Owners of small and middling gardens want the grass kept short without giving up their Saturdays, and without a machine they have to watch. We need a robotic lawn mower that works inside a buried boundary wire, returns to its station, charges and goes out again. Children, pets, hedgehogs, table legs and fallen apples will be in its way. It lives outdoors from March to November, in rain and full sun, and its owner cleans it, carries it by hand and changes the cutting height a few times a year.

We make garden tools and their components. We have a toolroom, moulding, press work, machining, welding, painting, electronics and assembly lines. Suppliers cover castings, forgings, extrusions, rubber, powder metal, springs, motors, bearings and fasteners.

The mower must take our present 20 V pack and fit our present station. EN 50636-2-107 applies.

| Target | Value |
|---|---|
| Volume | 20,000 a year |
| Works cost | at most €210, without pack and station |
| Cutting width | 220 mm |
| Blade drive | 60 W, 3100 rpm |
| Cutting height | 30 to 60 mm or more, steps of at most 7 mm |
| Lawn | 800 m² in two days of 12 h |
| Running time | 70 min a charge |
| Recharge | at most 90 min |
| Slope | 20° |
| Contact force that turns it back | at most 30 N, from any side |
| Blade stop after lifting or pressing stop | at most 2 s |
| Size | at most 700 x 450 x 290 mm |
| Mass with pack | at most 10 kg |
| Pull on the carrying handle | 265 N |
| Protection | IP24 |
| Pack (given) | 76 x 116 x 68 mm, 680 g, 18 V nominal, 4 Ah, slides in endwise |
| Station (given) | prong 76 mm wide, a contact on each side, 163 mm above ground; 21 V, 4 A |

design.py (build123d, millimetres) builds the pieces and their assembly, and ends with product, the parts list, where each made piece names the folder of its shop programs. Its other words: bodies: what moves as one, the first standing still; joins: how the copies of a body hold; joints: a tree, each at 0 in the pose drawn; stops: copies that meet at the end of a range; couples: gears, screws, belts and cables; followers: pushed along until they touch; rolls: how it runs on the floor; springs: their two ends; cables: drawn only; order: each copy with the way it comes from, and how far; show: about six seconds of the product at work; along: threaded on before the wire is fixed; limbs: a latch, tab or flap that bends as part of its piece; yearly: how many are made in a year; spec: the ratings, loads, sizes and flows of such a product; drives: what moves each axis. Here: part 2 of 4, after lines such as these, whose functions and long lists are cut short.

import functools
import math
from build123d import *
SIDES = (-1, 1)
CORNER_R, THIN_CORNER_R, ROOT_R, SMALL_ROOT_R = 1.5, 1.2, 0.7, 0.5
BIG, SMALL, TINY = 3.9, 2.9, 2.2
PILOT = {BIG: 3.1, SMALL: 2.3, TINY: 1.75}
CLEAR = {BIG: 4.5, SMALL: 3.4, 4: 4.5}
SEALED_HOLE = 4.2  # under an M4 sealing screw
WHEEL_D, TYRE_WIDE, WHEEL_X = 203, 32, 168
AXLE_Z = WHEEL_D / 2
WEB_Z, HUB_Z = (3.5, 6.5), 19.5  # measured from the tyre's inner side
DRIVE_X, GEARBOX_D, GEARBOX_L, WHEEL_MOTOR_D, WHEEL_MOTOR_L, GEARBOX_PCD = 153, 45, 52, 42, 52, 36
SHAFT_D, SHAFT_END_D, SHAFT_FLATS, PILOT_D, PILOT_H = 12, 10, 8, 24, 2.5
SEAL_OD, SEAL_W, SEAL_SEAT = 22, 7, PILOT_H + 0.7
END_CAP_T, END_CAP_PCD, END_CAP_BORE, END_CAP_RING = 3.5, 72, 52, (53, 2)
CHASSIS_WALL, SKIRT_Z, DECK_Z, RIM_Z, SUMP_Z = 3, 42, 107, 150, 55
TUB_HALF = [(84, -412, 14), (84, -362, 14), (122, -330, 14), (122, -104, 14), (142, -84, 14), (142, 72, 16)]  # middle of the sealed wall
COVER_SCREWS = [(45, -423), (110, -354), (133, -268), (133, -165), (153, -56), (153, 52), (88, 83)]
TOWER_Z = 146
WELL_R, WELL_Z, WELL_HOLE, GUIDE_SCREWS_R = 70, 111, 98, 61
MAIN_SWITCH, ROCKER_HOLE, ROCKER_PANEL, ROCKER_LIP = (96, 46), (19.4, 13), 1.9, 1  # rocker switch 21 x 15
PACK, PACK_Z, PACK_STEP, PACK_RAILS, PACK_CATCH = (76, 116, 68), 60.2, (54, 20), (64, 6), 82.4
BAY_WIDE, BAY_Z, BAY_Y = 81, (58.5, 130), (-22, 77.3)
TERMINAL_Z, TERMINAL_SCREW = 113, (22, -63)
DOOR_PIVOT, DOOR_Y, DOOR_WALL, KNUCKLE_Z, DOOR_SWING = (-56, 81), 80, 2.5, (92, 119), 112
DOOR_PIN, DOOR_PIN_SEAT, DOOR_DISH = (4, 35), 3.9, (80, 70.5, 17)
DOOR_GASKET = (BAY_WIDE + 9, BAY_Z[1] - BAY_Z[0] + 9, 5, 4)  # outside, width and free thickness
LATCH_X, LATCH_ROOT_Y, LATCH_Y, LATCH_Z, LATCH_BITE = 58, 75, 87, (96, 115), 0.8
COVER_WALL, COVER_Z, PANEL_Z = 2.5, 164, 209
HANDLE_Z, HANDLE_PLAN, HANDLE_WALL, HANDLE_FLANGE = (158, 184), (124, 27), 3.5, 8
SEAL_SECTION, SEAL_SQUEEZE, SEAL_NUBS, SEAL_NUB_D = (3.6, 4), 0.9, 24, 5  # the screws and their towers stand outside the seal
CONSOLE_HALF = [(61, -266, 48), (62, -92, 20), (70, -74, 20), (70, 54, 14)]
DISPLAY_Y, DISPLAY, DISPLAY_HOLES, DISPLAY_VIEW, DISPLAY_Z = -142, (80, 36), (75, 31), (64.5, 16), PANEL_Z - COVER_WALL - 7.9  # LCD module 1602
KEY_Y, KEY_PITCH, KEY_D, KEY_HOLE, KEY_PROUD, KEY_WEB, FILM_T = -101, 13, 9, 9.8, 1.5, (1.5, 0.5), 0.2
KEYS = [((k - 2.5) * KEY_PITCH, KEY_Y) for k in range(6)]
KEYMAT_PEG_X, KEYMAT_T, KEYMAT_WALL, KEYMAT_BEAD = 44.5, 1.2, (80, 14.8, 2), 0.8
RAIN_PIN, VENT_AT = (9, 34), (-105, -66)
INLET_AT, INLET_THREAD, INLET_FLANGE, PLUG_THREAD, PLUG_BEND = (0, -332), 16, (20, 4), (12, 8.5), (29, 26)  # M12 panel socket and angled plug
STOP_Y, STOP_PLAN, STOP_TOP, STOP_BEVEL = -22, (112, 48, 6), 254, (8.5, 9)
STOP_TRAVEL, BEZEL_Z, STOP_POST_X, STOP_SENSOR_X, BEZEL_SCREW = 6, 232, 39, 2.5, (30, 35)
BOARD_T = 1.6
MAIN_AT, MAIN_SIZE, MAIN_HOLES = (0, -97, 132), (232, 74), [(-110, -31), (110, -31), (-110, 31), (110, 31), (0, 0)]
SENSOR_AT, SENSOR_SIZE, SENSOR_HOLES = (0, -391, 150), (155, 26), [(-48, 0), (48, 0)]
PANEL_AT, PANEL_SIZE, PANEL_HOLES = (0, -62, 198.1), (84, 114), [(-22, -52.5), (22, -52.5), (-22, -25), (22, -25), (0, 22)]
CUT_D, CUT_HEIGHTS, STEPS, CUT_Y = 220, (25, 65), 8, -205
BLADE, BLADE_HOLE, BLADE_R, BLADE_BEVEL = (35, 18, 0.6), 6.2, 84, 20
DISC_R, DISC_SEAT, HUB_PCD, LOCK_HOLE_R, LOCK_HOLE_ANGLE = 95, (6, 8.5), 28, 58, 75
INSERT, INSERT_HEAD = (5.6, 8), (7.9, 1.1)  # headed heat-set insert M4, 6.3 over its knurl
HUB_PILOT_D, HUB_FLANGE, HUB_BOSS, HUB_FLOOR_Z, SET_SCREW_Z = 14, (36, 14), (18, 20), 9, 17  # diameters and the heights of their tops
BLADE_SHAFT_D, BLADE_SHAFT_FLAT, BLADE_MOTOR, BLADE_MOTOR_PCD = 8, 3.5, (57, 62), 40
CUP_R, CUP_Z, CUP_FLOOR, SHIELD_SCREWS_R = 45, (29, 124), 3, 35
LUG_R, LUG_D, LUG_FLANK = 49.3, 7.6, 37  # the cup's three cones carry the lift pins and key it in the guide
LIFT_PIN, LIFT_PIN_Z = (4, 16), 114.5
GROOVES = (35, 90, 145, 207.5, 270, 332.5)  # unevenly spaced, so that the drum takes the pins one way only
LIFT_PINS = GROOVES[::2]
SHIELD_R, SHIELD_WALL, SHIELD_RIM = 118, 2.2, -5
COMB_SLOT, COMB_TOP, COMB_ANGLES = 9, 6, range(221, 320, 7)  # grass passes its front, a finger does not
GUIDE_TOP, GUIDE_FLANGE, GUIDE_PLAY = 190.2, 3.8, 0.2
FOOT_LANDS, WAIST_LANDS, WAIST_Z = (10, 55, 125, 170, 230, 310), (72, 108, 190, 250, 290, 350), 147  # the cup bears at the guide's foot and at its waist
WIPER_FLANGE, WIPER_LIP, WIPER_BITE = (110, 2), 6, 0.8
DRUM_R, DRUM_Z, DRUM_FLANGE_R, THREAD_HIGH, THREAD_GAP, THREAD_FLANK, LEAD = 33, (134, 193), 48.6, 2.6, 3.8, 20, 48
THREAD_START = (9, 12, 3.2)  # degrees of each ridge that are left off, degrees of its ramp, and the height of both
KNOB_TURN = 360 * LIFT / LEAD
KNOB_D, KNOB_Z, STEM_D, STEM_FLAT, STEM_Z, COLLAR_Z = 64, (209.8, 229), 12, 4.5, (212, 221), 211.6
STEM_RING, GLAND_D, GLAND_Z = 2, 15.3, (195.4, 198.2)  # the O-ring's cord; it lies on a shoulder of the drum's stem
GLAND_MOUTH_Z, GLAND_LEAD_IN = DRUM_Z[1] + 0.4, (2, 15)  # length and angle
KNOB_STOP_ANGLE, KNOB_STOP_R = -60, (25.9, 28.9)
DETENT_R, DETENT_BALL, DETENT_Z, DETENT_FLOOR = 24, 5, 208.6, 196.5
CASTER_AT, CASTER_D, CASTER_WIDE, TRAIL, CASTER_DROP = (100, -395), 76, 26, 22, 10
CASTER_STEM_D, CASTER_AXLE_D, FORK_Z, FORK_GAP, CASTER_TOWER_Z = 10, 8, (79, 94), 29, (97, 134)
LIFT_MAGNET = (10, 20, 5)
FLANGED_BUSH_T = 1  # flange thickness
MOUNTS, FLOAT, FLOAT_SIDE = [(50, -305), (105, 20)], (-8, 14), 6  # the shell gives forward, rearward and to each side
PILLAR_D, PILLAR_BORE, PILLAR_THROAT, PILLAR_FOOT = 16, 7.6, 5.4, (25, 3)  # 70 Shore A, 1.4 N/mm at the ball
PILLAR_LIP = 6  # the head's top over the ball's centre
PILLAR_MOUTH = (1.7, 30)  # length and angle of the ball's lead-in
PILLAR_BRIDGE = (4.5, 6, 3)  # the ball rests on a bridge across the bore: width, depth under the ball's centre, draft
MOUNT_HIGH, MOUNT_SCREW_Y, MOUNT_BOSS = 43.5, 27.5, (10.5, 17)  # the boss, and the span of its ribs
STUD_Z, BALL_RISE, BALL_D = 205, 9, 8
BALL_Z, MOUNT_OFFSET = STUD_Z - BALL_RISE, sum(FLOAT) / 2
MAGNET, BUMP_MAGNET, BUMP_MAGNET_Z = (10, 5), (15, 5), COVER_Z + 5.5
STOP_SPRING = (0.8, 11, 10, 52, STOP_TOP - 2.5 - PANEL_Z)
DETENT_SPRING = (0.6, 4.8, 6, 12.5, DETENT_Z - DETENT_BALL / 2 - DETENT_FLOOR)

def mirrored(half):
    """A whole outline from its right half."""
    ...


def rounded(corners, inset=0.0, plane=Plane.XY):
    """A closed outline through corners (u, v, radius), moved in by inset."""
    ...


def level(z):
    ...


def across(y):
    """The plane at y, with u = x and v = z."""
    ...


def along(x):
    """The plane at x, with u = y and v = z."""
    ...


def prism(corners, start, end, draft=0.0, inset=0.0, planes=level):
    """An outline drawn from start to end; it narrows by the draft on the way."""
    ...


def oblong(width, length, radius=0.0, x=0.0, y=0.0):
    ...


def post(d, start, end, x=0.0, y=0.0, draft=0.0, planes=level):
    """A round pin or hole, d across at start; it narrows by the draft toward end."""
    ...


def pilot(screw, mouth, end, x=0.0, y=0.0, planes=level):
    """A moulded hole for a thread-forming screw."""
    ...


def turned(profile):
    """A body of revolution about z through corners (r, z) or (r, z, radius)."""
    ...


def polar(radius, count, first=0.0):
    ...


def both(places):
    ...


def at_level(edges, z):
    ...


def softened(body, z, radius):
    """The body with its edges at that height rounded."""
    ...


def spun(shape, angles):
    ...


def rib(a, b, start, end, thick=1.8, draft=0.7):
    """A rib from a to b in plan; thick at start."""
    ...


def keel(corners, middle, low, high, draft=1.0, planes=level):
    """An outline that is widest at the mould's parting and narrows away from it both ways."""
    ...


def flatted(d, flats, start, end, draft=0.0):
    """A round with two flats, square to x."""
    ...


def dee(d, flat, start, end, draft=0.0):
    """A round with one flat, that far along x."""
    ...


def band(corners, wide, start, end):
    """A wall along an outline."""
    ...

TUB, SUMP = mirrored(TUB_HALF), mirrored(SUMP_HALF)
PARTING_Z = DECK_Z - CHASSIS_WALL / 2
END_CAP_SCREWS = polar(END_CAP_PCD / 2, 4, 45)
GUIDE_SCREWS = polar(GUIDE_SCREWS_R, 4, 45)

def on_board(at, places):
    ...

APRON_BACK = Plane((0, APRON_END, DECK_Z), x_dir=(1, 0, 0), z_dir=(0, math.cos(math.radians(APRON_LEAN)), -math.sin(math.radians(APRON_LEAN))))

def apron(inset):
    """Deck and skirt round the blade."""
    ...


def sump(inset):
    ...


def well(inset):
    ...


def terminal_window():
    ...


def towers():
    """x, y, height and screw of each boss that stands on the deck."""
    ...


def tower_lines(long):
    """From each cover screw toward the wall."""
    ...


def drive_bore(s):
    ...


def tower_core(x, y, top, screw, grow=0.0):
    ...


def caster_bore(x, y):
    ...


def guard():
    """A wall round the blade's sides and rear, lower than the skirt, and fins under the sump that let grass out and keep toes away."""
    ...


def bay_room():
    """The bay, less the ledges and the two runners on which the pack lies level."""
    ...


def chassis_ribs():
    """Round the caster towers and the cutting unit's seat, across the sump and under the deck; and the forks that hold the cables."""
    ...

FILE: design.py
def make_chassis():
    w, under, bay_top = CHASSIS_WALL, DECK_Z - CHASSIS_WALL, BAY_Z[1] + 2.6
    wall_x, rear = TUB_HALF[-1][:2]
    ring, *fins = guard()
    with BuildPart() as chassis:
        add(softened(apron(0), DECK_Z, CORNER_R + w))
        add(softened(apron(w), under, CORNER_R), mode=Mode.SUBTRACT)
        split(bisect_by=APRON_BACK, keep=Keep.BOTTOM)
        # the sealed tub, its sump for the drives and the battery, and the door's seat
        add(prism(TUB, under, RIM_Z, 0.65, -1.75))
        fillet(at_level(chassis.edges(Select.NEW), DECK_Z), CORNER_R)
        add(softened(sump(0), SUMP_Z, CORNER_R + w))
        fillet(chassis.edges(Select.NEW), ROOT_R)
        add(prism(oblong(BAY_WIDE + 6, BAY_Z[1] - BAY_Z[0] + 6, 5, 0, sum(BAY_Z) / 2), BAY_Y[1], rear - 4, -1, 0.11, across))
        fillet(chassis.edges(Select.NEW), ROOT_R)
        add([*(post(13, under, DECK_Z, x, y) for x, y in both(COVER_SCREWS)[8:]), *(rib(a, b, under, DECK_Z, 11, 0) for a, b in tower_lines(10)[8:])])
        add([softened(prism(TUB, DECK_Z, RIM_Z + 1, -0.65, 1.7), DECK_Z, CORNER_R), sump(w)], mode=Mode.SUBTRACT)
        # battery bay
        add(prism(oblong(BAY_WIDE + 6.6, rear - BAY_Y[0] + 4.2, 0, 0, (rear + BAY_Y[0] - 2.2) / 2 - 0.2), SUMP_Z + 2, bay_top, 0.6).split(across(rear - 1), Keep.TOP))
        joint = chassis.edges(Select.NEW)
        fillet([*at_level(joint, bay_top), *at_level(chassis.edges(), SUMP_Z + w), *(e for e in joint if SUMP_Z + 10 < (e @ 0.5).Z < under)], CORNER_R)
        # the raised seat of the cutting unit, the guard and the caster towers
        add([well(0), ring, *(post(18, PARTING_Z, z, x, y, 0.8) for x, y in both([CASTER_AT]) for z in CASTER_TOWER_Z)])
        fillet([e for z in (under, DECK_Z) for e in at_level(chassis.edges(Select.NEW), z)], CORNER_R)
        add([softened(well(w), WELL_Z - w, CORNER_R), post(WELL_HOLE, under, WELL_Z + 1, 0, CUT_Y)], mode=Mode.SUBTRACT)
        # bosses, fins and the seats of the wheel drives
        bosses = [post(2.3 * screw + 0.4, top, under + 1, x, y, -0.8) for x, y, top, screw in towers()]
        bosses += [post(6.5, TERMINAL_Z, under + 1, x, y, -1) for x, y in both([TERMINAL_SCREW])]
        bosses += [post(8, WELL_Z - 1, WELL_Z - 13, x, CUT_Y + y, 1) for x, y in GUIDE_SCREWS]
        bosses += [post(d, s * (wall_x - 0.5), s * DRIVE_X, y, AXLE_Z + z, 1, along) for s in SIDES for d, places in ((END_CAP_BORE + 7.4, [(0, 0)]), (8, END_CAP_SCREWS)) for y, z in places]
        add([*bosses, *fins])
        fillet(chassis.edges(Select.NEW), ROOT_R)
        add([*(rib(a, b, under + 1, TOWER_Z - 2, 2.4) for a, b in tower_lines(10.3)), *chassis_ribs()])
        fillet(chassis.edges(Select.NEW), ROOT_R)
        # the door's hinge knuckle and latch keeper
        (hx, hy), lip = DOOR_PIVOT, LATCH_X + 0.3
        add([keel([(hx - 1.6, rear, 0), (hx + 1.6, rear, 0), (hx + 1.6, hy, 0), (hx - 7.5, hy + 9.5, 0), (hx - 9.6, hy + 7.4, 0), (hx - 1.6, hy, 0)], PARTING_Z, *KNUCKLE_Z),
             *(post(9.6, PARTING_Z, z, hx, hy, 1) for z in KNUCKLE_Z),
             keel([(lip + 2, rear, 0), (lip + 5, rear, 0), (lip + 5, LATCH_Y + 3, 0), (lip + 1.2, LATCH_Y + 3, 0), (lip, LATCH_Y + 1, 0), (lip, LATCH_Y + 0.02, 0), (lip + 2, LATCH_Y + 0.02, 0)], PARTING_Z, *LATCH_Z, 0.7)])
        holes = [bay_room(), terminal_window(), prism(oblong(20, 10, 1, 0, BAY_Y[0] + PACK_CATCH - 3.4), BAY_Z[1] - 4, BAY_Z[1] + 4)]
        holes += [prism(oblong(*ROCKER_HOLE, 0, *MAIN_SWITCH), SUMP_Z - 1, SUMP_Z + 4), prism(oblong(26, 19, 2, *MAIN_SWITCH), SUMP_Z + ROCKER_PANEL, SUMP_Z + 4)]
        holes += [cut for x, y, top, screw in towers() for cut in (tower_core(x, y, top, screw), pilot(screw, top, top - 3.5 * screw, x, y))]
        holes += [post(PILOT[SMALL], TERMINAL_Z + 1, TERMINAL_Z - 7.2, x, y) for x, y in both([TERMINAL_SCREW])]
        holes += [pilot(BIG, WELL_Z, WELL_Z - 10.5, x, CUT_Y + y) for x, y in GUIDE_SCREWS]
        holes += [caster_bore(x, y) for x, y in both([CASTER_AT])]
        holes += [post(4.25, PARTING_Z, z, hx, hy, -0.5) for z in KNUCKLE_Z]
        for s in SIDES:
            holes += [drive_bore(s), *(pilot(BIG, s * DRIVE_X, s * (wall_x + 0.5), y, AXLE_Z + z, along) for y, z in END_CAP_SCREWS)]
        add(holes, mode=Mode.SUBTRACT)
    return chassis.part


def make_seal():
    wide, high = SEAL_SECTION
    with BuildPart() as seal:
        with BuildSketch():
            add(Face(rounded(TUB, -wide / 2)))
            add(Face(rounded(TUB, wide / 2)), mode=Mode.SUBTRACT)
        extrude(amount=high)
        fillet(seal.edges().group_by(Axis.Z)[0] + seal.edges().group_by(Axis.Z)[-1], 1.7)
        path = rounded(TUB, 0, level(high / 2))  # nubs that hold it in the cover's groove
        add([turned([(0, -1), (SEAL_NUB_D / 2 - 0.5, -1), (SEAL_NUB_D / 2, 0), (SEAL_NUB_D / 2 - 0.5, 1), (0, 1)]).translate(path @ ((k + 0.5) / SEAL_NUBS)) for k in range(SEAL_NUBS)])
    return seal.part


def make_end_cap():
    """z points outward from the gearbox's face."""
    ring_r = sum(END_CAP_RING) / 2
    with BuildPart() as cap:
        add(prism(oblong(66, 66, 9), 0, END_CAP_T, 2))
        add([post(28.8, 1, SEAL_SEAT + SEAL_W + 1.5, draft=1), turned([(23.4, 1), (23.6, -5), (END_CAP_BORE / 2 - 0.6, -5), (END_CAP_BORE / 2 - 0.1, -4), (END_CAP_BORE / 2, 1)])])
        add(spun(rib((13.5, 0), (30, 0), 1, END_CAP_T + 5, 2.2), (45, 135, 225, 315)))
        add(turned([(0, -1), (PILOT_D / 2 + 0.5, -1), (PILOT_D / 2 + 0.5, 0), (PILOT_D / 2 + 0.05, 0.5), (PILOT_D / 2 + 0.05, SEAL_SEAT - 0.5),
                    (SEAL_OD / 2 + 0.03, SEAL_SEAT), (SEAL_OD / 2 - 0.04, SEAL_SEAT + SEAL_W), (7.5, SEAL_SEAT + SEAL_W), (7.5, 30), (0, 30)]), mode=Mode.SUBTRACT)
        add(turned([(ring_r - 1.3, 0), (ring_r + 1.3, 0), (ring_r + 1.3, 1.55), (ring_r - 1.3, 1.55)]), mode=Mode.SUBTRACT)  # O-ring groove
        add([post(d, -1, END_CAP_T + 1, x, y) for d, places in ((CLEAR[BIG], END_CAP_SCREWS), (SEALED_HOLE, polar(GEARBOX_PCD / 2, 4))) for x, y in places], mode=Mode.SUBTRACT)
    return cap.part


def door_dish(grow):
    """Room for the pack's tail, which stands out of the bay to be gripped."""
    wide, high, deep = DOOR_DISH
    return prism(oblong(wide, high, 3, 0, sum(BAY_Z) / 2), DOOR_Y, DOOR_Y + deep + grow, 1, -grow, across)


def make_battery_door():
    hx, hy = DOOR_PIVOT
    middle, back = sum(BAY_Z) / 2, DOOR_Y + DOOR_WALL
    plate = oblong(BAY_WIDE + 14, BAY_Z[1] - BAY_Z[0] + 13, 7, 0, middle)
    edge = plate[1][0]
    with BuildPart() as door:
        add(prism(plate, DOOR_Y, back, planes=across))
        wide, deep = DOOR_DISH[0] + 2, 11
        add(door_dish(2))
        add(door_dish(0), mode=Mode.SUBTRACT)
        for z in (KNUCKLE_Z[0] - 4.2, KNUCKLE_Z[1] + 0.2):  # hinge lugs
            eye = prism([(hx - 4.5, hy - 4.5, 4.4), (hx + 3, hy - 4.5, 3), (-edge + 1, DOOR_Y, 0), (-wide / 2, DOOR_Y + 1, 0), (-wide / 2, hy + 4.5, 0), (hx - 4.5, hy + 4.5, 4.4)], z, z + 4)
            add(eye & keel(oblong(40, 4, 0, hx, z + 2), hy, hy - 6, hy + 6, planes=across))
        x, root, t = LATCH_X, LATCH_ROOT_Y, 1.5
        clip = [(edge - 0.4, back, 0), (edge - 0.2, root, 1.5), (x - 0.2, root, 1.5), (x, LATCH_Y - 4, 0), (x + 0.3 + LATCH_BITE, LATCH_Y - 0.8, 0), (x + 0.3 + LATCH_BITE, LATCH_Y, 0), (x, LATCH_Y, 0), (x - 0.2, LATCH_Y + 11, 0),
                (x - t + 0.2, LATCH_Y + 11, 0), (x - t - 0.2, root + t, 0.5), (edge + t, root + t, 0.5), (edge + t - 0.2, back, 0)]
        add(prism(clip, *LATCH_Z) & keel(oblong(40, LATCH_Z[1] - LATCH_Z[0], 0, x, sum(LATCH_Z) / 2), hy, root - 1, LATCH_Y + 12, planes=across))
        gusset = [(wide / 2, back - 1, 0), (edge + 0.7, back - 1, 0), (edge + 0.7, root + 0.7, 0), (x - 3.8, root + 0.7, 0), (x - 4, back, 0), (wide / 2, back + deep - 2, 0)]
        add([prism(gusset, z - 2, z + 2) & prism(oblong(40, 2, 0, edge, z), root, back + deep, 1, planes=across) for z in (LATCH_Z[0] + 3, LATCH_Z[1] - 3)])
        add(post(DOOR_PIN_SEAT, KNUCKLE_Z[0] - 6, KNUCKLE_Z[1] + 6, hx, hy), mode=Mode.SUBTRACT)
    return door.part


def make_door_gasket():
    wide, high, band, thick = DOOR_GASKET
    with BuildPart() as gasket:
        with BuildSketch():
            RectangleRounded(wide, high, 6.5)
            RectangleRounded(wide - 2 * band, high - 2 * band, 2, mode=Mode.SUBTRACT)
        extrude(amount=thick)
    return gasket.part


# Cover and panel

GROOVE_Z = RIM_Z + SEAL_SECTION[1] - SEAL_SQUEEZE
PANEL_UNDER = PANEL_Z - COVER_WALL
MOUNT_SCREWS = [(x, y + MOUNT_OFFSET + s * MOUNT_SCREW_Y) for x, y in both(MOUNTS) for s in SIDES]
BEZEL_SCREWS = [(i * BEZEL_SCREW[0], STOP_Y + j * BEZEL_SCREW[1]) for i in SIDES for j in SIDES]
DISPLAY_SCREWS = [(i * DISPLAY_HOLES[0] / 2, DISPLAY_Y + j * DISPLAY_HOLES[1] / 2) for i in SIDES for j in SIDES]
KNOB_ANGLES = [90 - KNOB_TURN * k / (STEPS - 1) for k in range(STEPS)]


def console(inset):
    with BuildPart() as body:
        add(prism(mirrored(CONSOLE_HALF), COVER_Z - 1 - 2 * inset, PANEL_Z - inset, 4, inset * 0.9))
        fillet(body.edges().group_by(Axis.Z)[-1], 4 - inset)
    return body.part


def handle(inset):
    """The pocket for the fingers, and below it a step whose roof is a flange on the wall that they pull."""
    (wide, deep), front = HANDLE_PLAN, TUB_HALF[-1][1] + 2.5
    pocket, outline = (prism(oblong(wide, long, 8, 0, front + long / 2), TOWER_Z - inset, HANDLE_Z[1] - inset + up, 1.5, inset) for long, up in ((deep, 0), (deep + HANDLE_FLANGE, 1)))
    with BuildPart() as body:
        add([softened(pocket, HANDLE_Z[1] - inset, CORNER_R + HANDLE_WALL - inset), prism(oblong(2 * wide, 4 * deep, 0, 0, front), TOWER_Z - inset, HANDLE_Z[0] + HANDLE_WALL - inset)])
        if not inset:
            fillet(at_level(body.edges(Select.NEW), HANDLE_Z[0] + HANDLE_WALL), CORNER_R)
        add(outline, mode=Mode.INTERSECT)
    return body.part


def handle_mouth(end):
    """The way in for the fingers."""
    return prism([(-53, TOWER_Z - 1, 0), (53, TOWER_Z - 1, 0), (51, HANDLE_Z[0], 4), (-51, HANDLE_Z[0], 4)], TUB_HALF[-1][1] + 20, end, planes=across)


def handle_round():
    """What is taken off the edge that the fingers hook round."""
    y, z = TUB_HALF[-1][1] + 2.5 + HANDLE_PLAN[1] - HANDLE_WALL - 0.5, HANDLE_Z[0]
    return prism(oblong(4, 4, 0, y + 1, z + 1), -47, 47, planes=along) - post(6, -47, 47, y + 3, z + 3, planes=along)


def cover_pockets(grow=0.0):
    """The blind holes that open upward."""
    return [*(post(PILOT[SMALL] + grow, COVER_Z + 1, COVER_Z - 8.5 - grow / 2, x, y) for x, y in MOUNT_SCREWS),
            *(post(PILOT[SMALL] + grow, PANEL_Z + 1, PANEL_Z - 7.5 - grow / 2, x, y) for x, y in BEZEL_SCREWS),
            post(DETENT_BALL + 0.25 + grow, PANEL_Z + 1, DETENT_FLOOR - grow / 2, 0, CUT_Y + DETENT_R)]


def gland():
    """The seat of the stem's O-ring. Its mouth is wider than the ring and closes on it by a cone with rounded edges (ISO 3601-2)."""
    (long, angle), r, low = GLAND_LEAD_IN, GLAND_D / 2, GLAND_MOUTH_Z
    wide = r + long * math.tan(math.radians(angle))
    return turned([(0, low - 1), (wide + 0.6, low - 1), (wide + 0.6, low), (wide, low, 0.3), (r, low + long, 1), (r, GLAND_Z[1], 0.3), (0, GLAND_Z[1])])


def make_cover():
    w, rear, ring_top = COVER_WALL, TUB_HALF[-1][1], GROOVE_Z + COVER_WALL
    with BuildPart() as cover:
        add([prism(TUB, TOWER_Z, ring_top, 1, -4.7), softened(prism(TUB, ring_top - 1, COVER_Z, 4, 2.3), COVER_Z, 3), console(0)])
        fillet(cover.edges(Select.NEW), THIN_CORNER_R)
        ear = prism([(-6.5, -6.5, 6.3), (7.6, -6.5, 0), (7.6, 6.5, 0), (-6.5, 6.5, 6.3)], TOWER_Z, ring_top, 1)
        add([ear.rotate(Axis.Z, math.degrees(math.atan2(b[1] - a[1], b[0] - a[0]))).translate(a) for a, b in tower_lines(1)])
        fillet([e for e in cover.edges(Select.NEW) if TOWER_Z + 1 < (e @ 0.5).Z < ring_top - 1], THIN_CORNER_R)
        add(handle(0))  # carrying handle
        fillet(at_level(cover.edges(Select.NEW), ring_top), THIN_CORNER_R)
        add(prism(oblong(124, 12, 0, 0, rear + 6), TOWER_Z, ring_top, 1))
        back = rear + 2.5 + HANDLE_PLAN[1]
        gusset = prism([(back - 2, HANDLE_Z[0] + 2, 0), (back + HANDLE_FLANGE - 1, HANDLE_Z[0] + 2, 0), (back - 2, HANDLE_Z[1] - 5, 0)], -2, 2, planes=along) & rib((0, back - 4), (0, back + 12), HANDLE_Z[0], HANDLE_Z[1], 2.4)
        add([gusset.translate((x, 0)) for x in (-45, -15, 15, 45)])
        fillet(cover.edges(Select.NEW), ROOT_R)
        add([softened(prism(TUB, TOWER_Z - 1, COVER_Z - w, 2, 4.4), COVER_Z - w, THIN_CORNER_R), console(w), handle(HANDLE_WALL), handle_mouth(rear + 50), handle_round()], mode=Mode.SUBTRACT)
        add(softened(prism(TUB, TOWER_Z - 1, GROOVE_Z, 1, -2.4) - prism(TUB, TOWER_Z - 2, GROOVE_Z + 1, -1, 2.4), GROOVE_Z, ROOT_R), mode=Mode.SUBTRACT)  # the seal's groove
        # bearing of the drum's stem, and the detent's pocket
        bosses = [turned([(0, GLAND_MOUTH_Z), (9.6, GLAND_MOUTH_Z), (9.8, PANEL_Z - 1), (8.6, PANEL_Z - 1), (8.5, COLLAR_Z), (0, COLLAR_Z)]).translate((0, CUT_Y))]
        bosses.append(post(9, DETENT_FLOOR - 1.8, PANEL_Z - 1, 0, CUT_Y + DETENT_R, -1))
        # bosses for the mounts, the bezel, the display and the panel board
        bosses += [post(6.2, COVER_Z - 10.5, COVER_Z - 1, x, y, -1) for x, y in MOUNT_SCREWS]
        bosses += [post(6.2, PANEL_Z - 9, PANEL_Z - 1, x, y, -1) for x, y in BEZEL_SCREWS]
        bosses += [post(4.6, DISPLAY_Z, PANEL_Z - 1, x, y, -1) for x, y in DISPLAY_SCREWS]
        bosses += [post(6, PANEL_AT[2] + BOARD_T, PANEL_Z - 1, x, y, -1) for x, y in on_board(PANEL_AT, PANEL_HOLES)]
        # pegs for the stop button, and gussets that take a blow on it
        bosses += [post(4.5, PANEL_Z - 1, BEZEL_Z, s * STOP_POST_X, STOP_Y, 0.5) for s in SIDES]
        gussets = [prism([(s * 37.5, PANEL_Z - 1, 0), (s * 80, PANEL_Z - 1, 0), (s * 80, COVER_Z + 2, 0), (s * 68.5, COVER_Z + 2, 0)], STOP_Y - 3, STOP_Y + 3, planes=across)
                   & rib((0, STOP_Y), (s * 90, STOP_Y), PANEL_Z, COVER_Z - 2, 2.2, 0.6) & console(1) for s in SIDES]
        ribs = [rib((s * a, y), (s * 117.5, y), COVER_Z - 1, COVER_Z - 8, 1.6) for s in SIDES for a, y in ((60, -205), (62, -150))]
        add([*bosses, *gussets, *ribs, rib((-110, -280), (110, -280), COVER_Z - 1, COVER_Z - 8, 1.6)])
        fillet(cover.edges(Select.NEW), ROOT_R)
        # the arc that ends the knob's turn both ways, and pegs for the keymat
        wedge = prism([(0, 0, 0), *((*polar(45, 1, KNOB_STOP_ANGLE + a)[0], 0) for a in (KNOB_TURN, 0))], PANEL_Z - 1, PANEL_Z + 3, inset=1.05)
        arc = (wedge & post(2 * KNOB_STOP_R[1], PANEL_Z - 2, PANEL_Z + 4) - post(2 * KNOB_STOP_R[0], PANEL_Z - 2, PANEL_Z + 4)).translate((0, CUT_Y))
        add([arc, *(post(3, PANEL_UNDER + 1, PANEL_UNDER - 2.5, s * KEYMAT_PEG_X, KEY_Y) for s in SIDES)])
        holes = [*cover_pockets(), post(STEM_D + 0.3, DRUM_Z[1], STEM_Z[0] + 1, 0, CUT_Y, -0.3), gland().translate((0, CUT_Y))]
        holes += [prism(oblong(*DISPLAY_VIEW, 1, 0, DISPLAY_Y), PANEL_UNDER - 1, PANEL_Z + 1), *(post(KEY_HOLE, PANEL_UNDER - 1, PANEL_Z + 1, x, y) for x, y in KEYS)]
        holes += [post(PILOT[TINY], DISPLAY_Z - 1, DISPLAY_Z + 7, x, y) for x, y in DISPLAY_SCREWS]
        holes += [post(PILOT[SMALL], PANEL_AT[2], PANEL_Z - 1.8, x, y) for x, y in on_board(PANEL_AT, PANEL_HOLES)]
        holes += [cut for x, y in both(COVER_SCREWS) for cut in (post(CLEAR[BIG], TOWER_Z - 1, TOWER_Z + 4, x, y), softened(post(8.6, TOWER_Z + 3, ring_top + 0.5, x, y, -1), TOWER_Z + 3, 0.5))]
        holes += [post(SEALED_HOLE, PANEL_UNDER - 1, PANEL_Z + 1, x, y) for x, y in both([RAIN_PIN])]
        holes += [post(d, COVER_Z - 4, COVER_Z + 1, *at) for d, at in ((INLET_THREAD + 0.2, INLET_AT), (10, VENT_AT))]
        holes += [tick.translate((0, CUT_Y)) for tick in spun(prism(oblong(5, 1.4, 0, KNOB_D / 2 + 5), PANEL_Z - 0.5, PANEL_Z + 1), [180 - a for a in KNOB_ANGLES])]
        add(holes, mode=Mode.SUBTRACT)
    return cover.part


def make_keymat():
    """The keys stand proud on thin webs. The panel board bears on the wall round the switches and presses the bead on the cover, which seals the keys' holes."""
    (web, thin), t, r = KEY_WEB, KEYMAT_T, KEY_D / 2
    wall = oblong(*KEYMAT_WALL)
    key = turned([(0, -t - 0.3), (1.75, -t - 0.3), (1.75, -t), (r, -t), (r, COVER_WALL + KEY_PROUD, 1), (0, COVER_WALL + KEY_PROUD)])
    with BuildPart() as mat:
        add(prism(oblong(2 * KEYMAT_PEG_X + 7, KEYMAT_WALL[1] + 3.2, 3), -t, 0))
        add([band(wall, 2.2, PANEL_AT[2] + BOARD_T - PANEL_UNDER, -t), band(wall, 1.2, 0, KEYMAT_BEAD)])
        add([post(KEY_D + 2 * web, thin - t, 0, x) for x, _ in KEYS], mode=Mode.SUBTRACT)
        add([key.translate((x, 0)) for x, _ in KEYS])
        add([post(2.9, -2, 1, s * KEYMAT_PEG_X) for s in SIDES], mode=Mode.SUBTRACT)
    return mat.part


FILM = oblong(84, 36, 5, 0, DISPLAY_Y)


def make_panel_film():
    """It closes the display's window."""
    with BuildPart() as film:
        with BuildSketch():
            add(Face(rounded(FILM)))
        extrude(amount=FILM_T)
    return film.part


def stop_cap(inset):
    steps = ((BEZEL_Z - 4.5 - inset, 0), (STOP_TOP - STOP_BEVEL[1] - inset * 0.4, 0.5), (STOP_TOP - inset, STOP_BEVEL[0] - inset * 0.6))
    return Solid.make_loft([rounded(oblong(*STOP_PLAN[:2], 8 + max(step - 3, 0)), inset + step, level(z)) for z, step in steps], ruled=True)


def make_stop_button():
    foot = PANEL_Z + STOP_TRAVEL
    with BuildPart() as button:
        add([stop_cap(0), prism(oblong(STOP_PLAN[0] + 4, STOP_PLAN[1] + 4, 10), BEZEL_Z - 4.5, BEZEL_Z - 2.5)])
        fillet(at_level(button.edges(Select.NEW), BEZEL_Z - 2.5), ROOT_R)
        add(softened(softened(stop_cap(2.5), STOP_TOP - 2.5, THIN_CORNER_R), STOP_TOP - STOP_BEVEL[1] - 1, THIN_CORNER_R), mode=Mode.SUBTRACT)
        add([post(8, foot, STOP_TOP - 1, s * STOP_POST_X, 0, -0.6) for s in SIDES])  # guide tubes, loose enough for it to rock, and the magnet's holder
        add(post(MAGNET[0] + 3.4, foot + 0.5, STOP_TOP - 1, draft=-0.6))
        fillet(button.edges(Select.NEW), ROOT_R)
        add([cut for s in SIDES for cut in (post(5.5, foot - 1, STOP_TOP - 2.5, s * STOP_POST_X, 0, 0.5), post(6.1, foot, foot + 1, s * STOP_POST_X, 0, 30))], mode=Mode.SUBTRACT)
        add([post(MAGNET[0] + 0.25, foot, foot + 0.5 + MAGNET[1], draft=0.7), softened(post(MAGNET[0] - 0.8, foot, STOP_TOP - 2.5, draft=0.7), STOP_TOP - 2.5, ROOT_R)], mode=Mode.SUBTRACT)
    return button.part


def bezel_body(inset):
    return prism(oblong(STOP_PLAN[0] + 10.6, STOP_PLAN[1] + 10.6, 13), PANEL_Z - inset, BEZEL_Z - inset, 1.2, inset * 0.9)


def make_stop_bezel():
    with BuildPart() as bezel:
        add(bezel_body(0))
        add([prism(oblong(11, 13, 4, x, y - STOP_Y - math.copysign(1.5, y - STOP_Y)), PANEL_Z, PANEL_Z + 2.5) for x, y in BEZEL_SCREWS])
        add([bezel_body(2.5), prism(oblong(STOP_PLAN[0] + 0.5, STOP_PLAN[1] + 0.5, 8.2), PANEL_Z, BEZEL_Z + 1)], mode=Mode.SUBTRACT)
        chamfer(bezel.faces().filter_by(Plane.XY).sort_by(Axis.Z)[-2].inner_wires()[0].edges(), 0.5)  # lead-in, clear of the radius on the button's flange
        add([post(CLEAR[SMALL], PANEL_Z - 1, PANEL_Z + 4, x, y - STOP_Y) for x, y in BEZEL_SCREWS], mode=Mode.SUBTRACT)
    return bezel.part


def board(size, holes):
    with BuildPart() as plate:
        with BuildSketch():
            RectangleRounded(*size, 3)
            with Locations(*holes):
                Circle(1.6, mode=Mode.SUBTRACT)
        extrude(amount=BOARD_T)
    return plate.part


def make_main_board():
    return board(MAIN_SIZE, MAIN_HOLES)


def make_sensor_board():
    return board(SENSOR_SIZE, SENSOR_HOLES)


def make_panel_board():
    return board(PANEL_SIZE, PANEL_HOLES)


# Cutting unit: knob, drum and guide at their true heights, the rest from the blades' underside

SHIELD_SCREWS = polar(SHIELD_SCREWS_R, 3, 30)
HUB_SCREWS = polar(HUB_PCD / 2, 3, 60)
LOCK_HOLE = polar(LOCK_HOLE_R, 1, LOCK_HOLE_ANGLE)[0]
BLADE_ANGLES = (0, 120, 240)
BLADE_TIP = math.sqrt((CUT_D / 2) ** 2 - (BLADE[1] / 2 - 1) ** 2) - BLADE_R
BLADE_SEAT = 1


def knob_body(inset):
    low, top = KNOB_Z
    with BuildPart() as body:
        add(turned([(0, low - inset), (KNOB_D / 2 - inset, low - inset), (KNOB_D / 2 - 0.6 - inset, low + 10 - inset, 3.5 - inset), (0, low + 11 - inset)]))
        add(prism(oblong(22, KNOB_D - 9, 9), low + 6, top - inset, 5, inset))
        fillet(body.edges(Select.NEW) if not inset else at_level(body.edges(), top - inset), 1)
    return body.part

def make_knob():
    (low, top), core = KNOB_Z, knob_body(1)
    with BuildPart() as knob:
        add(knob_body(0))
        add(knob_body(2.2), mode=Mode.SUBTRACT)
        # the hub, the detent's ring, and the rib that meets the cover's arc
        add(post(15.8, STEM_Z[0], top, draft=-1) & core)
        ring = turned([(DETENT_R - 1.1, low), (DETENT_R + 1.1, low), (DETENT_R + 1.45, top), (DETENT_R - 1.45, top)])
        add([ring & core, rib((DETENT_R, 0), (KNOB_D / 2, 0), low, top, 2, -1).rotate(Axis.Z, KNOB_STOP_ANGLE) & core])
        fillet(knob.edges(Select.NEW), SMALL_ROOT_R)
        apex = DETENT_Z + DETENT_BALL / math.sqrt(2) + 0.01
        add(spun(prism([(-3, apex - 3, 0), (3, apex - 3, 0), (0, apex, 0.5)], DETENT_R - 2, DETENT_R + 2, planes=along), KNOB_ANGLES), mode=Mode.SUBTRACT)
        add([dee(STEM_D + 0.33, STEM_FLAT + 0.14, low, STEM_Z[1], 0.6), post(CLEAR[BIG], low, top), post(9, STEM_Z[1] + 2.5, top + 1, draft=-1)], mode=Mode.SUBTRACT)
        add(prism([(-2.5, 17, 0), (2.5, 17, 0), (0, 23, 0)], top - 0.5, top + 1), mode=Mode.SUBTRACT)  # pointer
    return knob.part


def drum_room():
    top = DRUM_Z[1]
    return turned([(0, DRUM_Z[0] - 1), (DRUM_R - 2, DRUM_Z[0] - 1), (DRUM_R - 3.1, top - 3.3, 1), (3.6, top - 2.7, 1), (3.3, STEM_Z[1] - 14.5), (0, STEM_Z[1] - 14.5)])


def thread_start():
    """What is taken off each ridge where it would run out in a feather edge at the drum's end: it starts blunt, on a ramp."""
    (flat, ramp, high), root, tip = THREAD_START, DRUM_R - 0.1, DRUM_R + THREAD_HIGH + 0.5
    plan = [(*polar(r, 1, a)[0], 0) for r, a in ((root, -2), (root, flat), (tip, flat + ramp), (tip + 2, flat), (tip, -2))]
    return prism(plan, DRUM_Z[0] - 1, DRUM_Z[0] + high)


def make_drum():
    """Its flange rests on the guide's rim and carries the cutting unit, with or without the cover and the knob."""
    low, top = DRUM_Z
    long, tip = GUIDE_TOP - 0.2 - low, DRUM_R + THREAD_HIGH
    gap = THREAD_GAP / 2 / LEAD * 360
    flank = THREAD_HIGH * math.tan(math.radians(THREAD_FLANK)) / LEAD * 360
    phase = (low - CUT_HEIGHTS[1] - LIFT_PIN_Z) / LEAD * 360
    turns = [corner for a in GROOVES for corner in ((tip, a - gap - flank), (DRUM_R, a - gap), (DRUM_R, a + gap), (tip, a + gap + flank))]
    turns.append((tip, turns[0][1] + 360))
    arcs = [Edge.make_three_point_arc(*((*polar(r, 1, a + phase)[0], low) for r, a in (p, ((p[0] + q[0]) / 2, (p[1] + q[1]) / 2), q))) for p, q in zip(turns, turns[1:])]
    with BuildPart() as drum:
        add(Solid.extrude_linear_with_rotation(Face(Wire(arcs)), (0, 0, low), (0, 0, long), long / LEAD * 360))
        add(turned([(0, low + long), (tip + 0.3, low + long), (DRUM_FLANGE_R, GUIDE_TOP + 0.04), (DRUM_FLANGE_R, top), (0, top)]))
        add(prism(mirrored([(0, top, 0), (50, top - 0.6, 0), (50, low - 1, 0)]), -50, 50, planes=across), mode=Mode.INTERSECT)  # draft
        add([post(STEM_D, top - 1, STEM_Z[0]), post(GLAND_D - 0.5, top - 1, GLAND_Z[0]), dee(STEM_D, STEM_FLAT, *STEM_Z)])
        add(spun(thread_start(), [a + gap + phase for a in GROOVES]), mode=Mode.SUBTRACT)
        add([drum_room(), pilot(BIG, STEM_Z[1], STEM_Z[1] - 12), turned([(STEM_D / 2 - 1.6, STEM_Z[1] + 1), (STEM_D / 2 + 1, STEM_Z[1] + 1), (STEM_D / 2 + 1, STEM_Z[1] - 1.6)])], mode=Mode.SUBTRACT)
    return drum.part


def lug_d(r):
    """Across one of the cup's cones at that radius."""
    return LUG_D + 2 * (LUG_R - r) * math.tan(math.radians(LUG_FLANK))


def guide_tube(grow, start, end, draft, radius=0.0):
    foot = CUP_R - 5
    keyway = prism([(foot, -lug_d(foot) / 2, 0), (LUG_R, -LUG_D / 2, 0.3), (LUG_R, LUG_D / 2, 0.3), (foot, lug_d(foot) / 2, 0)], start, end, draft, 0.3 - grow)
    with BuildPart() as tube:
        add(post(2 * (CUP_R + 0.2 + grow), start, end, draft=draft))
        add(spun(keyway, LIFT_PINS))
        if radius:
            fillet([e for e in tube.edges(Select.NEW) if start + 1 < (e @ 0.5).Z < end - 1], radius)
    return tube.part


def land_sides():
    return prism(mirrored([(3.5, WELL_Z, 0), (1.5, WAIST_Z, 0), (1.05, GUIDE_TOP - 1, 0)]), CUP_R / 2, CUP_R + 2.6, planes=along)


def land(closest, top):
    """A rib in the guide's bore, which is closest to the cup at one height and falls away from there by its draft."""
    face = [(CUP_R + GUIDE_PLAY + abs(z - closest) * math.tan(math.radians(0.55)), z, 0) for z in sorted({WELL_Z, closest, top})]
    return prism([*face, (CUP_R + 4, top, 0), (CUP_R + 4, WELL_Z, 0)], -3, 3, planes=across) & land_sides()


def make_guide():
    seat = WELL_Z + 0.8 * WIPER_FLANGE[1]
    with BuildPart() as guide:
        add(guide_tube(4.1, WELL_Z + 1, GUIDE_TOP, 0.55, 2 * CORNER_R))
        add(post(2 * (GUIDE_SCREWS_R + 6), WELL_Z, WELL_Z + GUIDE_FLANGE))
        fillet(guide.edges(Select.NEW), CORNER_R)
        add(spun(rib((CUP_R + 2, 0), (GUIDE_SCREWS_R + 4, 0), WELL_Z + 2, WELL_Z + 14, 2), (10, 68, 112, 170, 202, 248, 292, 338)))
        fillet(guide.edges(Select.NEW), ROOT_R)
        add(guide_tube(0.5, WELL_Z - 1, GUIDE_TOP + 1, -0.55), mode=Mode.SUBTRACT)
        add([*spun(land(WELL_Z, WAIST_Z), FOOT_LANDS), *spun(land(WAIST_Z, GUIDE_TOP - 1), WAIST_LANDS)])
        add(post(WIPER_FLANGE[0], WELL_Z - 1, seat), mode=Mode.SUBTRACT)
        add(prism(oblong(9, 14, 0, 0, CUP_R + 2), CUT_HEIGHTS[0] + CUP_Z[1] - 12, GUIDE_TOP + 1, -1), mode=Mode.SUBTRACT)  # the motor lead's way
        add([post(CLEAR[BIG], WELL_Z - 1, WELL_Z + 5, x, y) for x, y in GUIDE_SCREWS], mode=Mode.SUBTRACT)
    return guide.part


def make_wiper():
    """A lip seal. Its flange is a tight fit in the guide, which centres it on the cup and clamps it on the chassis."""
    (d, thick), tip, root = WIPER_FLANGE, CUP_R - WIPER_BITE, CUP_R + 2
    with BuildPart() as wiper:
        add(turned([(d / 2 + 0.15, 0), (root + 1.4, 0), (tip + 1, -WIPER_LIP), (tip, 0.4 - WIPER_LIP), (root, 0), (root + 0.3, thick), (d / 2 + 0.15, thick)]))
    return wiper.part


def cup_notch():
    return prism(oblong(7, 14, 0, 0, CUP_R - 2), CUP_Z[1] - 12, CUP_Z[1] + 1, -2)


def cup_moulding():
    low, top = CUP_Z
    floor = low + CUP_FLOOR
    lug = post(lug_d(CUP_R - 3), CUP_R - 3, LUG_R, 0, LIFT_PIN_Z, LUG_FLANK, along)
    with BuildPart() as cup:
        add([turned([(0, low), (CUP_R - 1.2, low), (CUP_R, low + 2), (CUP_R, top), (0, top)]), post(SEAL_OD + 5, low + 1, low - 7.5, draft=1)])
        fillet(cup.edges(Select.NEW), CORNER_R)
        add(spun(lug, LIFT_PINS))
        add(post(2 * CUP_R - 4.2, top + 1, floor, draft=0.8), mode=Mode.SUBTRACT)
        channel = [(3.2, CUP_R - 4.1, CORNER_R), (3.2, CUP_R - 7.5, 0), (6, CUP_R - 7.5, 0), (6, CUP_R - 1, 0)]  # for the motor lead
        add(prism(mirrored(channel), floor - 1, top - 24, 0.7))
        fillet([e for e in cup.edges(Select.NEW) if floor + 1 < (e @ 0.5).Z < top - 25], CORNER_R)
        fillet(at_level(cup.edges(), floor), THIN_CORNER_R)
        add([post(8, floor - 1, floor + 11, x, y, 1) for x, y in SHIELD_SCREWS])
        fillet(cup.edges(Select.NEW), ROOT_R)
        holes = [cup_notch(), post(SEAL_OD, floor + 1, floor - 2 - SEAL_W), post(12, floor, low - 9)]
        holes += [post(SEALED_HOLE, low - 1, floor + 1, x, y) for x, y in polar(BLADE_MOTOR_PCD / 2, 4, 45)]
        holes += [pilot(BIG, low, low + 12, x, y) for x, y in SHIELD_SCREWS]
        add(holes, mode=Mode.SUBTRACT)
    return cup.part


def make_motor_cup():
    with BuildPart() as cup:
        add(cup_moulding())
        add(spun(post(LIFT_PIN[0], CUP_R - 4, LUG_R + 1, 0, LIFT_PIN_Z, planes=along), LIFT_PINS), mode=Mode.SUBTRACT)
    return cup.part


def shield_body(inset):
    top = CUP_Z[0] - inset
    return turned([(0, top), (SHIELD_R - 24 - inset * 0.3, top, 22 - inset), (SHIELD_R - 1 - inset, 14 - inset * 0.5, 12 - inset), (SHIELD_R - inset, SHIELD_RIM - inset), (0, SHIELD_RIM - inset)])


def comb():
    return spun(prism(mirrored([(COMB_SLOT / 2 + 0.3, SHIELD_RIM - 1, 0), (COMB_SLOT / 2 - 0.3, COMB_TOP, 2)]), SHIELD_R - 6, SHIELD_R + 2, planes=along), COMB_ANGLES)


def make_shield():
    top = CUP_Z[0]
    with BuildPart() as shield:
        add(shield_body(0))
        add([shield_body(SHIELD_WALL), *comb()], mode=Mode.SUBTRACT)
        add(spun(rib((CUP_R + 2, 0), (SHIELD_R - 32, 0), top - 1, top + 3, 1.6), range(0, 360, 30)))
        add([post(52, top - 4, top + 1), post(7, top - 4, top + 1, *LOCK_HOLE), *(post(CLEAR[BIG], top - 4, top + 1, x, y) for x, y in SHIELD_SCREWS)], mode=Mode.SUBTRACT)
    return shield.part


def make_disc():
    low, high = DISC_SEAT
    rim = BLADE_SEAT + 0.6
    with BuildPart() as disc:
        add(turned([(HUB_PILOT_D / 2 + 0.05, low), (40, low, 10), (70, rim, 10), (DISC_R, rim, 2), (DISC_R - 0.2, rim + 6), (DISC_R - 2.2, rim + 6), (DISC_R - 2.4, rim + 2.5, 0.8), (70, rim + 2.5, 10), (40, high, 10), (HUB_PILOT_D / 2 + 0.05, high)]))
        add(spun(post(12.6, BLADE_SEAT, BLADE_SEAT + INSERT[1] + 2, BLADE_R, 0, 1), BLADE_ANGLES))
        add(spun(prism([(44, low + 0.6, 0), (70, rim + 1, 0), (BLADE_R - 4, rim + 1, 0), (BLADE_R - 4, rim + 5.4, 0), (44, high - 0.8, 0)], -0.9, 0.9, planes=across), BLADE_ANGLES))
        for d, deep in ((INSERT_HEAD[0] + 0.1, INSERT_HEAD[1]), (INSERT[0], INSERT[1] + 0.5), (4.3, 12)):
            add(spun(post(d, 0, BLADE_SEAT + deep, BLADE_R), BLADE_ANGLES), mode=Mode.SUBTRACT)
        add(post(7, 0, 12, *LOCK_HOLE), mode=Mode.SUBTRACT)
        add([post(CLEAR[4], 0, 12, x, y) for x, y in HUB_SCREWS], mode=Mode.SUBTRACT)
    return disc.part


def hub_profile():
    """(r, z) from the pilot's end, round the outside, to the end of the boss."""
    (low, seat), spigot, (flange, flange_z), (boss, top), c = DISC_SEAT, HUB_PILOT_D / 2 - 0.03, HUB_FLANGE, HUB_BOSS, 0.5
    return [(spigot - c, low), (spigot, low + c), (spigot, seat), (flange / 2 - c, seat), (flange / 2, seat + c), (flange / 2, flange_z - c), (flange / 2 - c, flange_z), (boss / 2, flange_z), (boss / 2, top - c), (boss / 2 - c, top)]


def make_disc_hub():
    """A screw through its floor draws it onto the shaft's end; the set screw bears on the flat."""
    with BuildPart() as hub:
        with BuildSketch(Plane.XZ):
            bore, top, floor, hole = BLADE_SHAFT_D / 2, HUB_BOSS[1], HUB_FLOOR_Z, CLEAR[4] / 2
            Polygon((hole, DISC_SEAT[0]), *hub_profile(), (bore + 0.5, top), (bore, top - 0.5), (bore, floor + 0.6), (bore - 0.1, floor + 0.6), (bore - 0.1, floor), (hole, floor), align=None)
        revolve(axis=Axis.Z)
        add([*(post(4, 0, top, x, y) for x, y in HUB_SCREWS), post(4, 0, 12, 0, SET_SCREW_Z, planes=along)], mode=Mode.SUBTRACT)
    return hub.part


def make_blade():
    long, wide, t = BLADE
    run = t / math.tan(math.radians(BLADE_BEVEL))
    with BuildPart() as blade:
        add(prism([(-wide / 2, 0, 0), (wide / 2, 0, 0), (wide / 2 - run, t, 0), (-wide / 2 + run, t, 0)], BLADE_TIP - long, BLADE_TIP, planes=along))
        add(prism(oblong(long, wide, 1, BLADE_TIP - long / 2), 0, t), mode=Mode.INTERSECT)
        Cylinder(BLADE_HOLE / 2, 4, mode=Mode.SUBTRACT)
    return blade.part


# Casters: about the swivel axis, at their true heights

STEM_CLIP_Z = CASTER_TOWER_Z[1] + FLANGED_BUSH_T + CASTER_DROP
STEM_GROOVES = (STEM_CLIP_Z, STEM_CLIP_Z + 1.2 + LIFT_MAGNET[2])  # the lift magnet lies between two clips
STEM_TOP = STEM_GROOVES[1] + 4
AXLE_HALF = FORK_GAP / 2 + 3.8


def make_caster_fork():
    low, top = FORK_Z
    crown, axle = low + 3.5, CASTER_D / 2
    with BuildPart() as fork:
        side = [(-14, crown, 0), (-13.5, low - 4, 3), (TRAIL - 8, axle - 10, 6), (TRAIL + 10, axle - 10, 9), (TRAIL + 12, crown, 0)]
        add(prism(side, -30, 30, planes=along) & prism(oblong(2 * AXLE_HALF + 0.8, 80, 0, 0, 10), crown, axle - 11, 0.55))
        add(prism(oblong(FORK_GAP + 0.9, 90, 0, 0, 10), axle - 12, low, 0.55), mode=Mode.SUBTRACT)
        add([post(17.5, crown - 1, top, draft=1), *spun(rib((7, 0), (16, 0), crown - 1, crown + 6, 2.4), (0, 180)), *(rib((s * 4, 7), (s * 15, TRAIL + 8), crown - 1, crown + 6, 2.4) for s in SIDES)])
        add([post(CASTER_STEM_D - 0.1, low - 1, top + 1), post(CASTER_AXLE_D + 0.1, -30, 30, TRAIL, axle, planes=along)], mode=Mode.SUBTRACT)
    return fork.part


def make_caster_wheel():
    r, w, bore = CASTER_D / 2, CASTER_WIDE / 2, CASTER_AXLE_D / 2 + 0.12
    half = [(bore, 0), (bore + 0.15, w + 1), (bore + 3, w + 1), (bore + 3.3, 1.5, 1), (r - 4.2, 1.5, 1), (r - 4.6, w), (r - 2.4, w, 1), (r - 0.4, w / 2, 15), (r, 0)]
    with BuildPart() as wheel:
        add(turned([*half, *((p[0], -p[1], *p[2:]) for p in reversed(half[1:-1]))]))
        add([piece for z in (-w + 2, w - 2) for piece in spun(rib((bore + 2, 0), (r - 3, 0), 0, z, 2), range(0, 360, 60))])
    return wheel.part


def stem_profile():
    """(r, z) of the stem as headed; the clips' grooves and the knurl are rolled. It is stainless, so that it leaves the magnet's field alone."""
    r, low, collar = CASTER_STEM_D / 2, FORK_Z[0] + 0.5, FORK_Z[1]
    seat = CASTER_TOWER_Z[0] - FLANGED_BUSH_T
    return [(0, low), (r - 0.6, low), (r, low + 0.6), (r, collar), (7.5, collar), (7.5, seat), (r - 0.1, seat), (r - 0.1, STEM_TOP - 0.5), (r - 0.5, STEM_TOP), (0, STEM_TOP)]


def make_caster_stem():
    with BuildPart() as stem:
        with BuildSketch(Plane.XZ):
            Polygon(*stem_profile(), align=None)
            with Locations([(4, z) for z in STEM_GROOVES]):
                Rectangle(2, 1.05, align=Align.MIN, mode=Mode.SUBTRACT)  # for DIN 6799 8
        revolve(axis=Axis.Z)
    return stem.part


def axle_profile():
    r, end = CASTER_AXLE_D / 2, AXLE_HALF + 3.6
    return [(0, -AXLE_HALF - 2.6), (6, -AXLE_HALF - 2.6), (6.5, -AXLE_HALF - 2.1), (6.5, -AXLE_HALF - 0.1), (r, -AXLE_HALF - 0.1), (r, end - 0.6), (r - 0.6, end), (0, end)]


def make_caster_axle():
    with BuildPart() as axle:
        with BuildSketch(Plane.XZ):
            Polygon(*axle_profile(), align=None)
            with Locations((3.5, AXLE_HALF + 0.2)):
                Rectangle(2, 0.95, align=Align.MIN, mode=Mode.SUBTRACT)  # for DIN 6799 7
        revolve(axis=Axis.Z)
    return axle.part


# Shell mounts: from the cover's top

def mount_room(start, end, draft, grow=0.0):
    """The room that the ribs of the shell's boss have, at its full size where they reach in."""
    span, lean = MOUNT_BOSS[1], (STUD_Z - COVER_Z - start) * math.tan(math.radians(draft))
    return prism(oblong(span + 2 * FLOAT_SIDE, span + FLOAT[1] - FLOAT[0], 5, 0, MOUNT_OFFSET), start, end, draft, -grow - lean)


def make_mount_housing():
    """The pillar is a tight fit in its floor, which clamps the foot; its wall ends the shell's travel."""
    seat = PILLAR_FOOT[1] - 0.4
    with BuildPart() as housing:
        add([mount_room(0, MOUNT_HIGH, 0.6, 2.1), prism(oblong(11, 2 * MOUNT_SCREW_Y + 10, 5, 0, MOUNT_OFFSET), 0, 2.5)])
        fillet(at_level(housing.edges(Select.NEW), 2.5), THIN_CORNER_R)
        add([softened(mount_room(seat + 2.4, MOUNT_HIGH + 1, -0.6), seat + 2.4, THIN_CORNER_R), softened(mount_room(0, seat, 0.6, -0.6), seat, THIN_CORNER_R)], mode=Mode.SUBTRACT)
        add([post(PILLAR_D - 0.4, seat, seat + 3, draft=-20), post(4, 0, seat + 3, 0, FLOAT[1] + 3)], mode=Mode.SUBTRACT)  # and a drain
        add([post(CLEAR[SMALL], -1, 4, 0, MOUNT_OFFSET + s * MOUNT_SCREW_Y) for s in SIDES], mode=Mode.SUBTRACT)
    return housing.part


def make_mount_pillar():
    """It leans any way and springs back; the shell's ball stud snaps into its head."""
    (foot, thick), r, bore, throat, ball = PILLAR_FOOT, PILLAR_D / 2, PILLAR_BORE / 2, PILLAR_THROAT / 2, BALL_Z - COVER_Z
    top, (lead, angle), (wide, deep, draft) = ball + PILLAR_LIP, PILLAR_MOUTH, PILLAR_BRIDGE
    mouth = throat + lead * math.tan(math.radians(angle))
    with BuildPart() as pillar:
        add(turned([(bore, 0), (foot / 2, 0), (foot / 2, thick), (r, thick), (r - 0.3, top, 2), (mouth, top), (throat, top - lead), (throat, ball), (bore, ball)]))
        with BuildSketch(-level(ball)):
            Rectangle(BALL_D + 1, wide)
        extrude(amount=deep, taper=draft)
        with Locations((0, 0, ball)):
            Sphere(BALL_D / 2, mode=Mode.SUBTRACT)
    return pillar.part


def spring(sizes):
    wire, outside, _, _, fitted = sizes
    with BuildPart() as coil:
        with BuildSketch():
            Circle(outside / 2)
            Circle(outside / 2 - wire, mode=Mode.SUBTRACT)
        extrude(amount=fitted)
    return coil.part


def make_stop_spring():
    return spring(STOP_SPRING)


def make_detent_spring():
    return spring(DETENT_SPRING)


# Bought parts

def ring(bore, outside, thick):
    with BuildPart() as part:
        with BuildSketch():
            Circle(outside / 2)
            Circle(bore / 2, mode=Mode.SUBTRACT)
        extrude(amount=thick)
    return part.part


def screw(d, length, head, high, recess, pointed=False):
    with BuildPart() as part:
        tip = [(0.1 * d, -length), (d / 2, 0.8 * d - length)] if pointed else [(0.38 * d, -length), (d / 2, 0.12 * d - length)]
        add(turned([(0, -length), *tip, (d / 2, 0), (head / 2, 0), (head / 2, high, high * (0.1 if high >= d else 0.7)), (0, high)]))
        with BuildSketch(level(high)):
            RegularPolygon(recess / 2, 6, major_radius=False)
        extrude(amount=-0.55 * high, mode=Mode.SUBTRACT)
    return part.part


def tapping(d, length):
    return screw(d, length, 1.9 * d, 0.83 * d, 0.65 * d, pointed=True)


def nut(d, flats, high):
    with BuildPart() as part:
        with BuildSketch():
            RegularPolygon(flats / 2, 6, major_radius=False)
            Circle(d / 2, mode=Mode.SUBTRACT)
        extrude(amount=high)
    return part.part


def pin(d, length):
    with BuildPart() as part:
        Cylinder(d / 2, length, align=(Align.CENTER, Align.CENTER, Align.MIN))
        chamfer(part.edges().filter_by(GeomType.CIRCLE), 0.1 * d)
    return part.part


def e_clip(groove, outside, thick):
    with BuildPart() as part:
        add(ring(groove, outside, thick))
        add(prism([(0, -0.42 * groove, 0), (0.45 * groove, -0.42 * groove, 0), (outside, -0.6 * groove, 0), (outside, 0.6 * groove, 0), (0.45 * groove, 0.42 * groove, 0), (0, 0.42 * groove, 0)], 0, thick), mode=Mode.SUBTRACT)
    return part.part


def o_ring(bore, cord):
    with BuildPart() as part:
        Torus((bore + cord) / 2, cord / 2)
    return part.part


def shaft_seal(d):
    r, out, w = d / 2, SEAL_OD / 2, SEAL_W
    with BuildPart() as part:
        add(turned([(out - 0.4, 0), (out, 0.7), (out, w - 0.7), (out - 0.4, w), (out - 1.4, w), (out - 1.4, 2), (r + 2.1, 2), (r + 2.3, w - 0.4), (r + 1.5, w - 0.4), (r, 5), (r + 1.4, 2), (r + 1.5, 0)]))
    return part.part


def make_wheel_gearbox():
    with BuildPart() as box:
        add([post(GEARBOX_D, -GEARBOX_L, 0), post(PILOT_D - 0.05, 0, PILOT_H)])
        add([ring(GEARBOX_D - 0.8, GEARBOX_D + 1, 0.5).translate((0, 0, z)) for z in (-14, 4 - GEARBOX_L)], mode=Mode.SUBTRACT)
        add([post(SHAFT_D + 0.1, -20, 3), post(19, PILOT_H - 1, 3), *(post(4, -9, 0, x, y) for x, y in polar(GEARBOX_PCD / 2, 4))], mode=Mode.SUBTRACT)
    return box.part


def make_wheel_motor():
    end = -GEARBOX_L - WHEEL_MOTOR_L
    with BuildPart() as motor:
        add(turned([(0, -GEARBOX_L), (WHEEL_MOTOR_D / 2, -GEARBOX_L), (WHEEL_MOTOR_D / 2, end + 10), (WHEEL_MOTOR_D / 2 - 1, end + 10), (WHEEL_MOTOR_D / 2 - 1, end, 2), (0, end)]))
        add(prism(oblong(4, 12, 1, WHEEL_MOTOR_D / 2 - 1), end + 2, end + 8))  # lead exit on the Hall sensors' cap
    return motor.part


WHEEL_SHOULDER = WHEEL_X + WEB_Z[0] - DRIVE_X
WHEEL_NUT_Z = WHEEL_X + HUB_Z - DRIVE_X
WHEEL_THREAD_Z = WHEEL_NUT_Z - 1  # short of the hub's face, so that the nut clamps the hub


def make_wheel_shaft():
    with BuildPart() as shaft:
        add(turned([(0, -20), (SHAFT_D / 2, -20), (SHAFT_D / 2, WHEEL_SHOULDER - 0.8), (SHAFT_D / 2 - 0.3, WHEEL_SHOULDER), (0, WHEEL_SHOULDER)]))  # with a lead-in for the seal's lip
        end = turned([(0, WHEEL_SHOULDER), (SHAFT_END_D / 2, WHEEL_SHOULDER), (SHAFT_END_D / 2, WHEEL_THREAD_Z - 0.8), (SHAFT_END_D / 2 - 0.8, WHEEL_THREAD_Z), (0, WHEEL_THREAD_Z)])
        add([end & flatted(SHAFT_D, SHAFT_FLATS, WHEEL_SHOULDER, WHEEL_THREAD_Z), post(8, WHEEL_THREAD_Z, WHEEL_NUT_Z + 12)])
    return shaft.part


def make_blade_motor():
    d, long = BLADE_MOTOR
    with BuildPart() as motor:
        add(turned([(0, -2), (SEAL_OD / 2 - 0.05, -2), (SEAL_OD / 2 - 0.05, 0), (d / 2, 0, 0.5), (d / 2, 10), (d / 2 - 0.5, 10), (d / 2 - 0.5, long - 12), (d / 2, long - 12), (d / 2, long, 3), (0, long)]))
        add(prism(oblong(8, 4, 1, 0, d / 2), 12, 19))  # lead exit
        add([post(BLADE_SHAFT_D + 0.1, -3, long - 4), post(29, 11.9, long - 13.9), *(post(4, 0, 9, x, y) for x, y in polar(BLADE_MOTOR_PCD / 2, 4, 45))], mode=Mode.SUBTRACT)
    return motor.part


SHAFT_END_Z = HUB_FLOOR_Z - CUP_Z[0] - CUP_FLOOR


def make_blade_rotor():
    r, end, top = BLADE_SHAFT_D / 2 - 0.005, SHAFT_END_Z, BLADE_MOTOR[1] - 5
    with BuildPart() as shaft:
        add([turned([(0, end), (r - 0.4, end), (r, end + 1), (r, top), (0, top)]), post(28, 12, BLADE_MOTOR[1] - 14)])
        add([prism(oblong(2, 10, 0, BLADE_SHAFT_FLAT + 1), end, end + HUB_BOSS[1] - HUB_FLOOR_Z), post(4, end, end + 10)], mode=Mode.SUBTRACT)
    return shaft.part


def make_blade_screw():
    with BuildPart() as part:
        add([screw(4, 7.2, 10, 2.4, 2.5), post(6, 0, -BLADE_SEAT - 0.1)])
    return part.part


def make_set_screw():
    with BuildPart() as part:
        add(turned([(0, -5), (1.5, -5), (2, -4.5), (2, 0), (0, 0)]))
        with BuildSketch():
            RegularPolygon(1, 6, major_radius=False)
        extrude(amount=-2, mode=Mode.SUBTRACT)
    return part.part


def make_insert():
    with BuildPart() as part:
        (d, long), (head, thick) = INSERT, INSERT_HEAD
        add(turned([(2, -long), (d / 2, -long), (d / 2, -thick), (head / 2, -thick), (head / 2, 0), (2, 0)]))
    return part.part
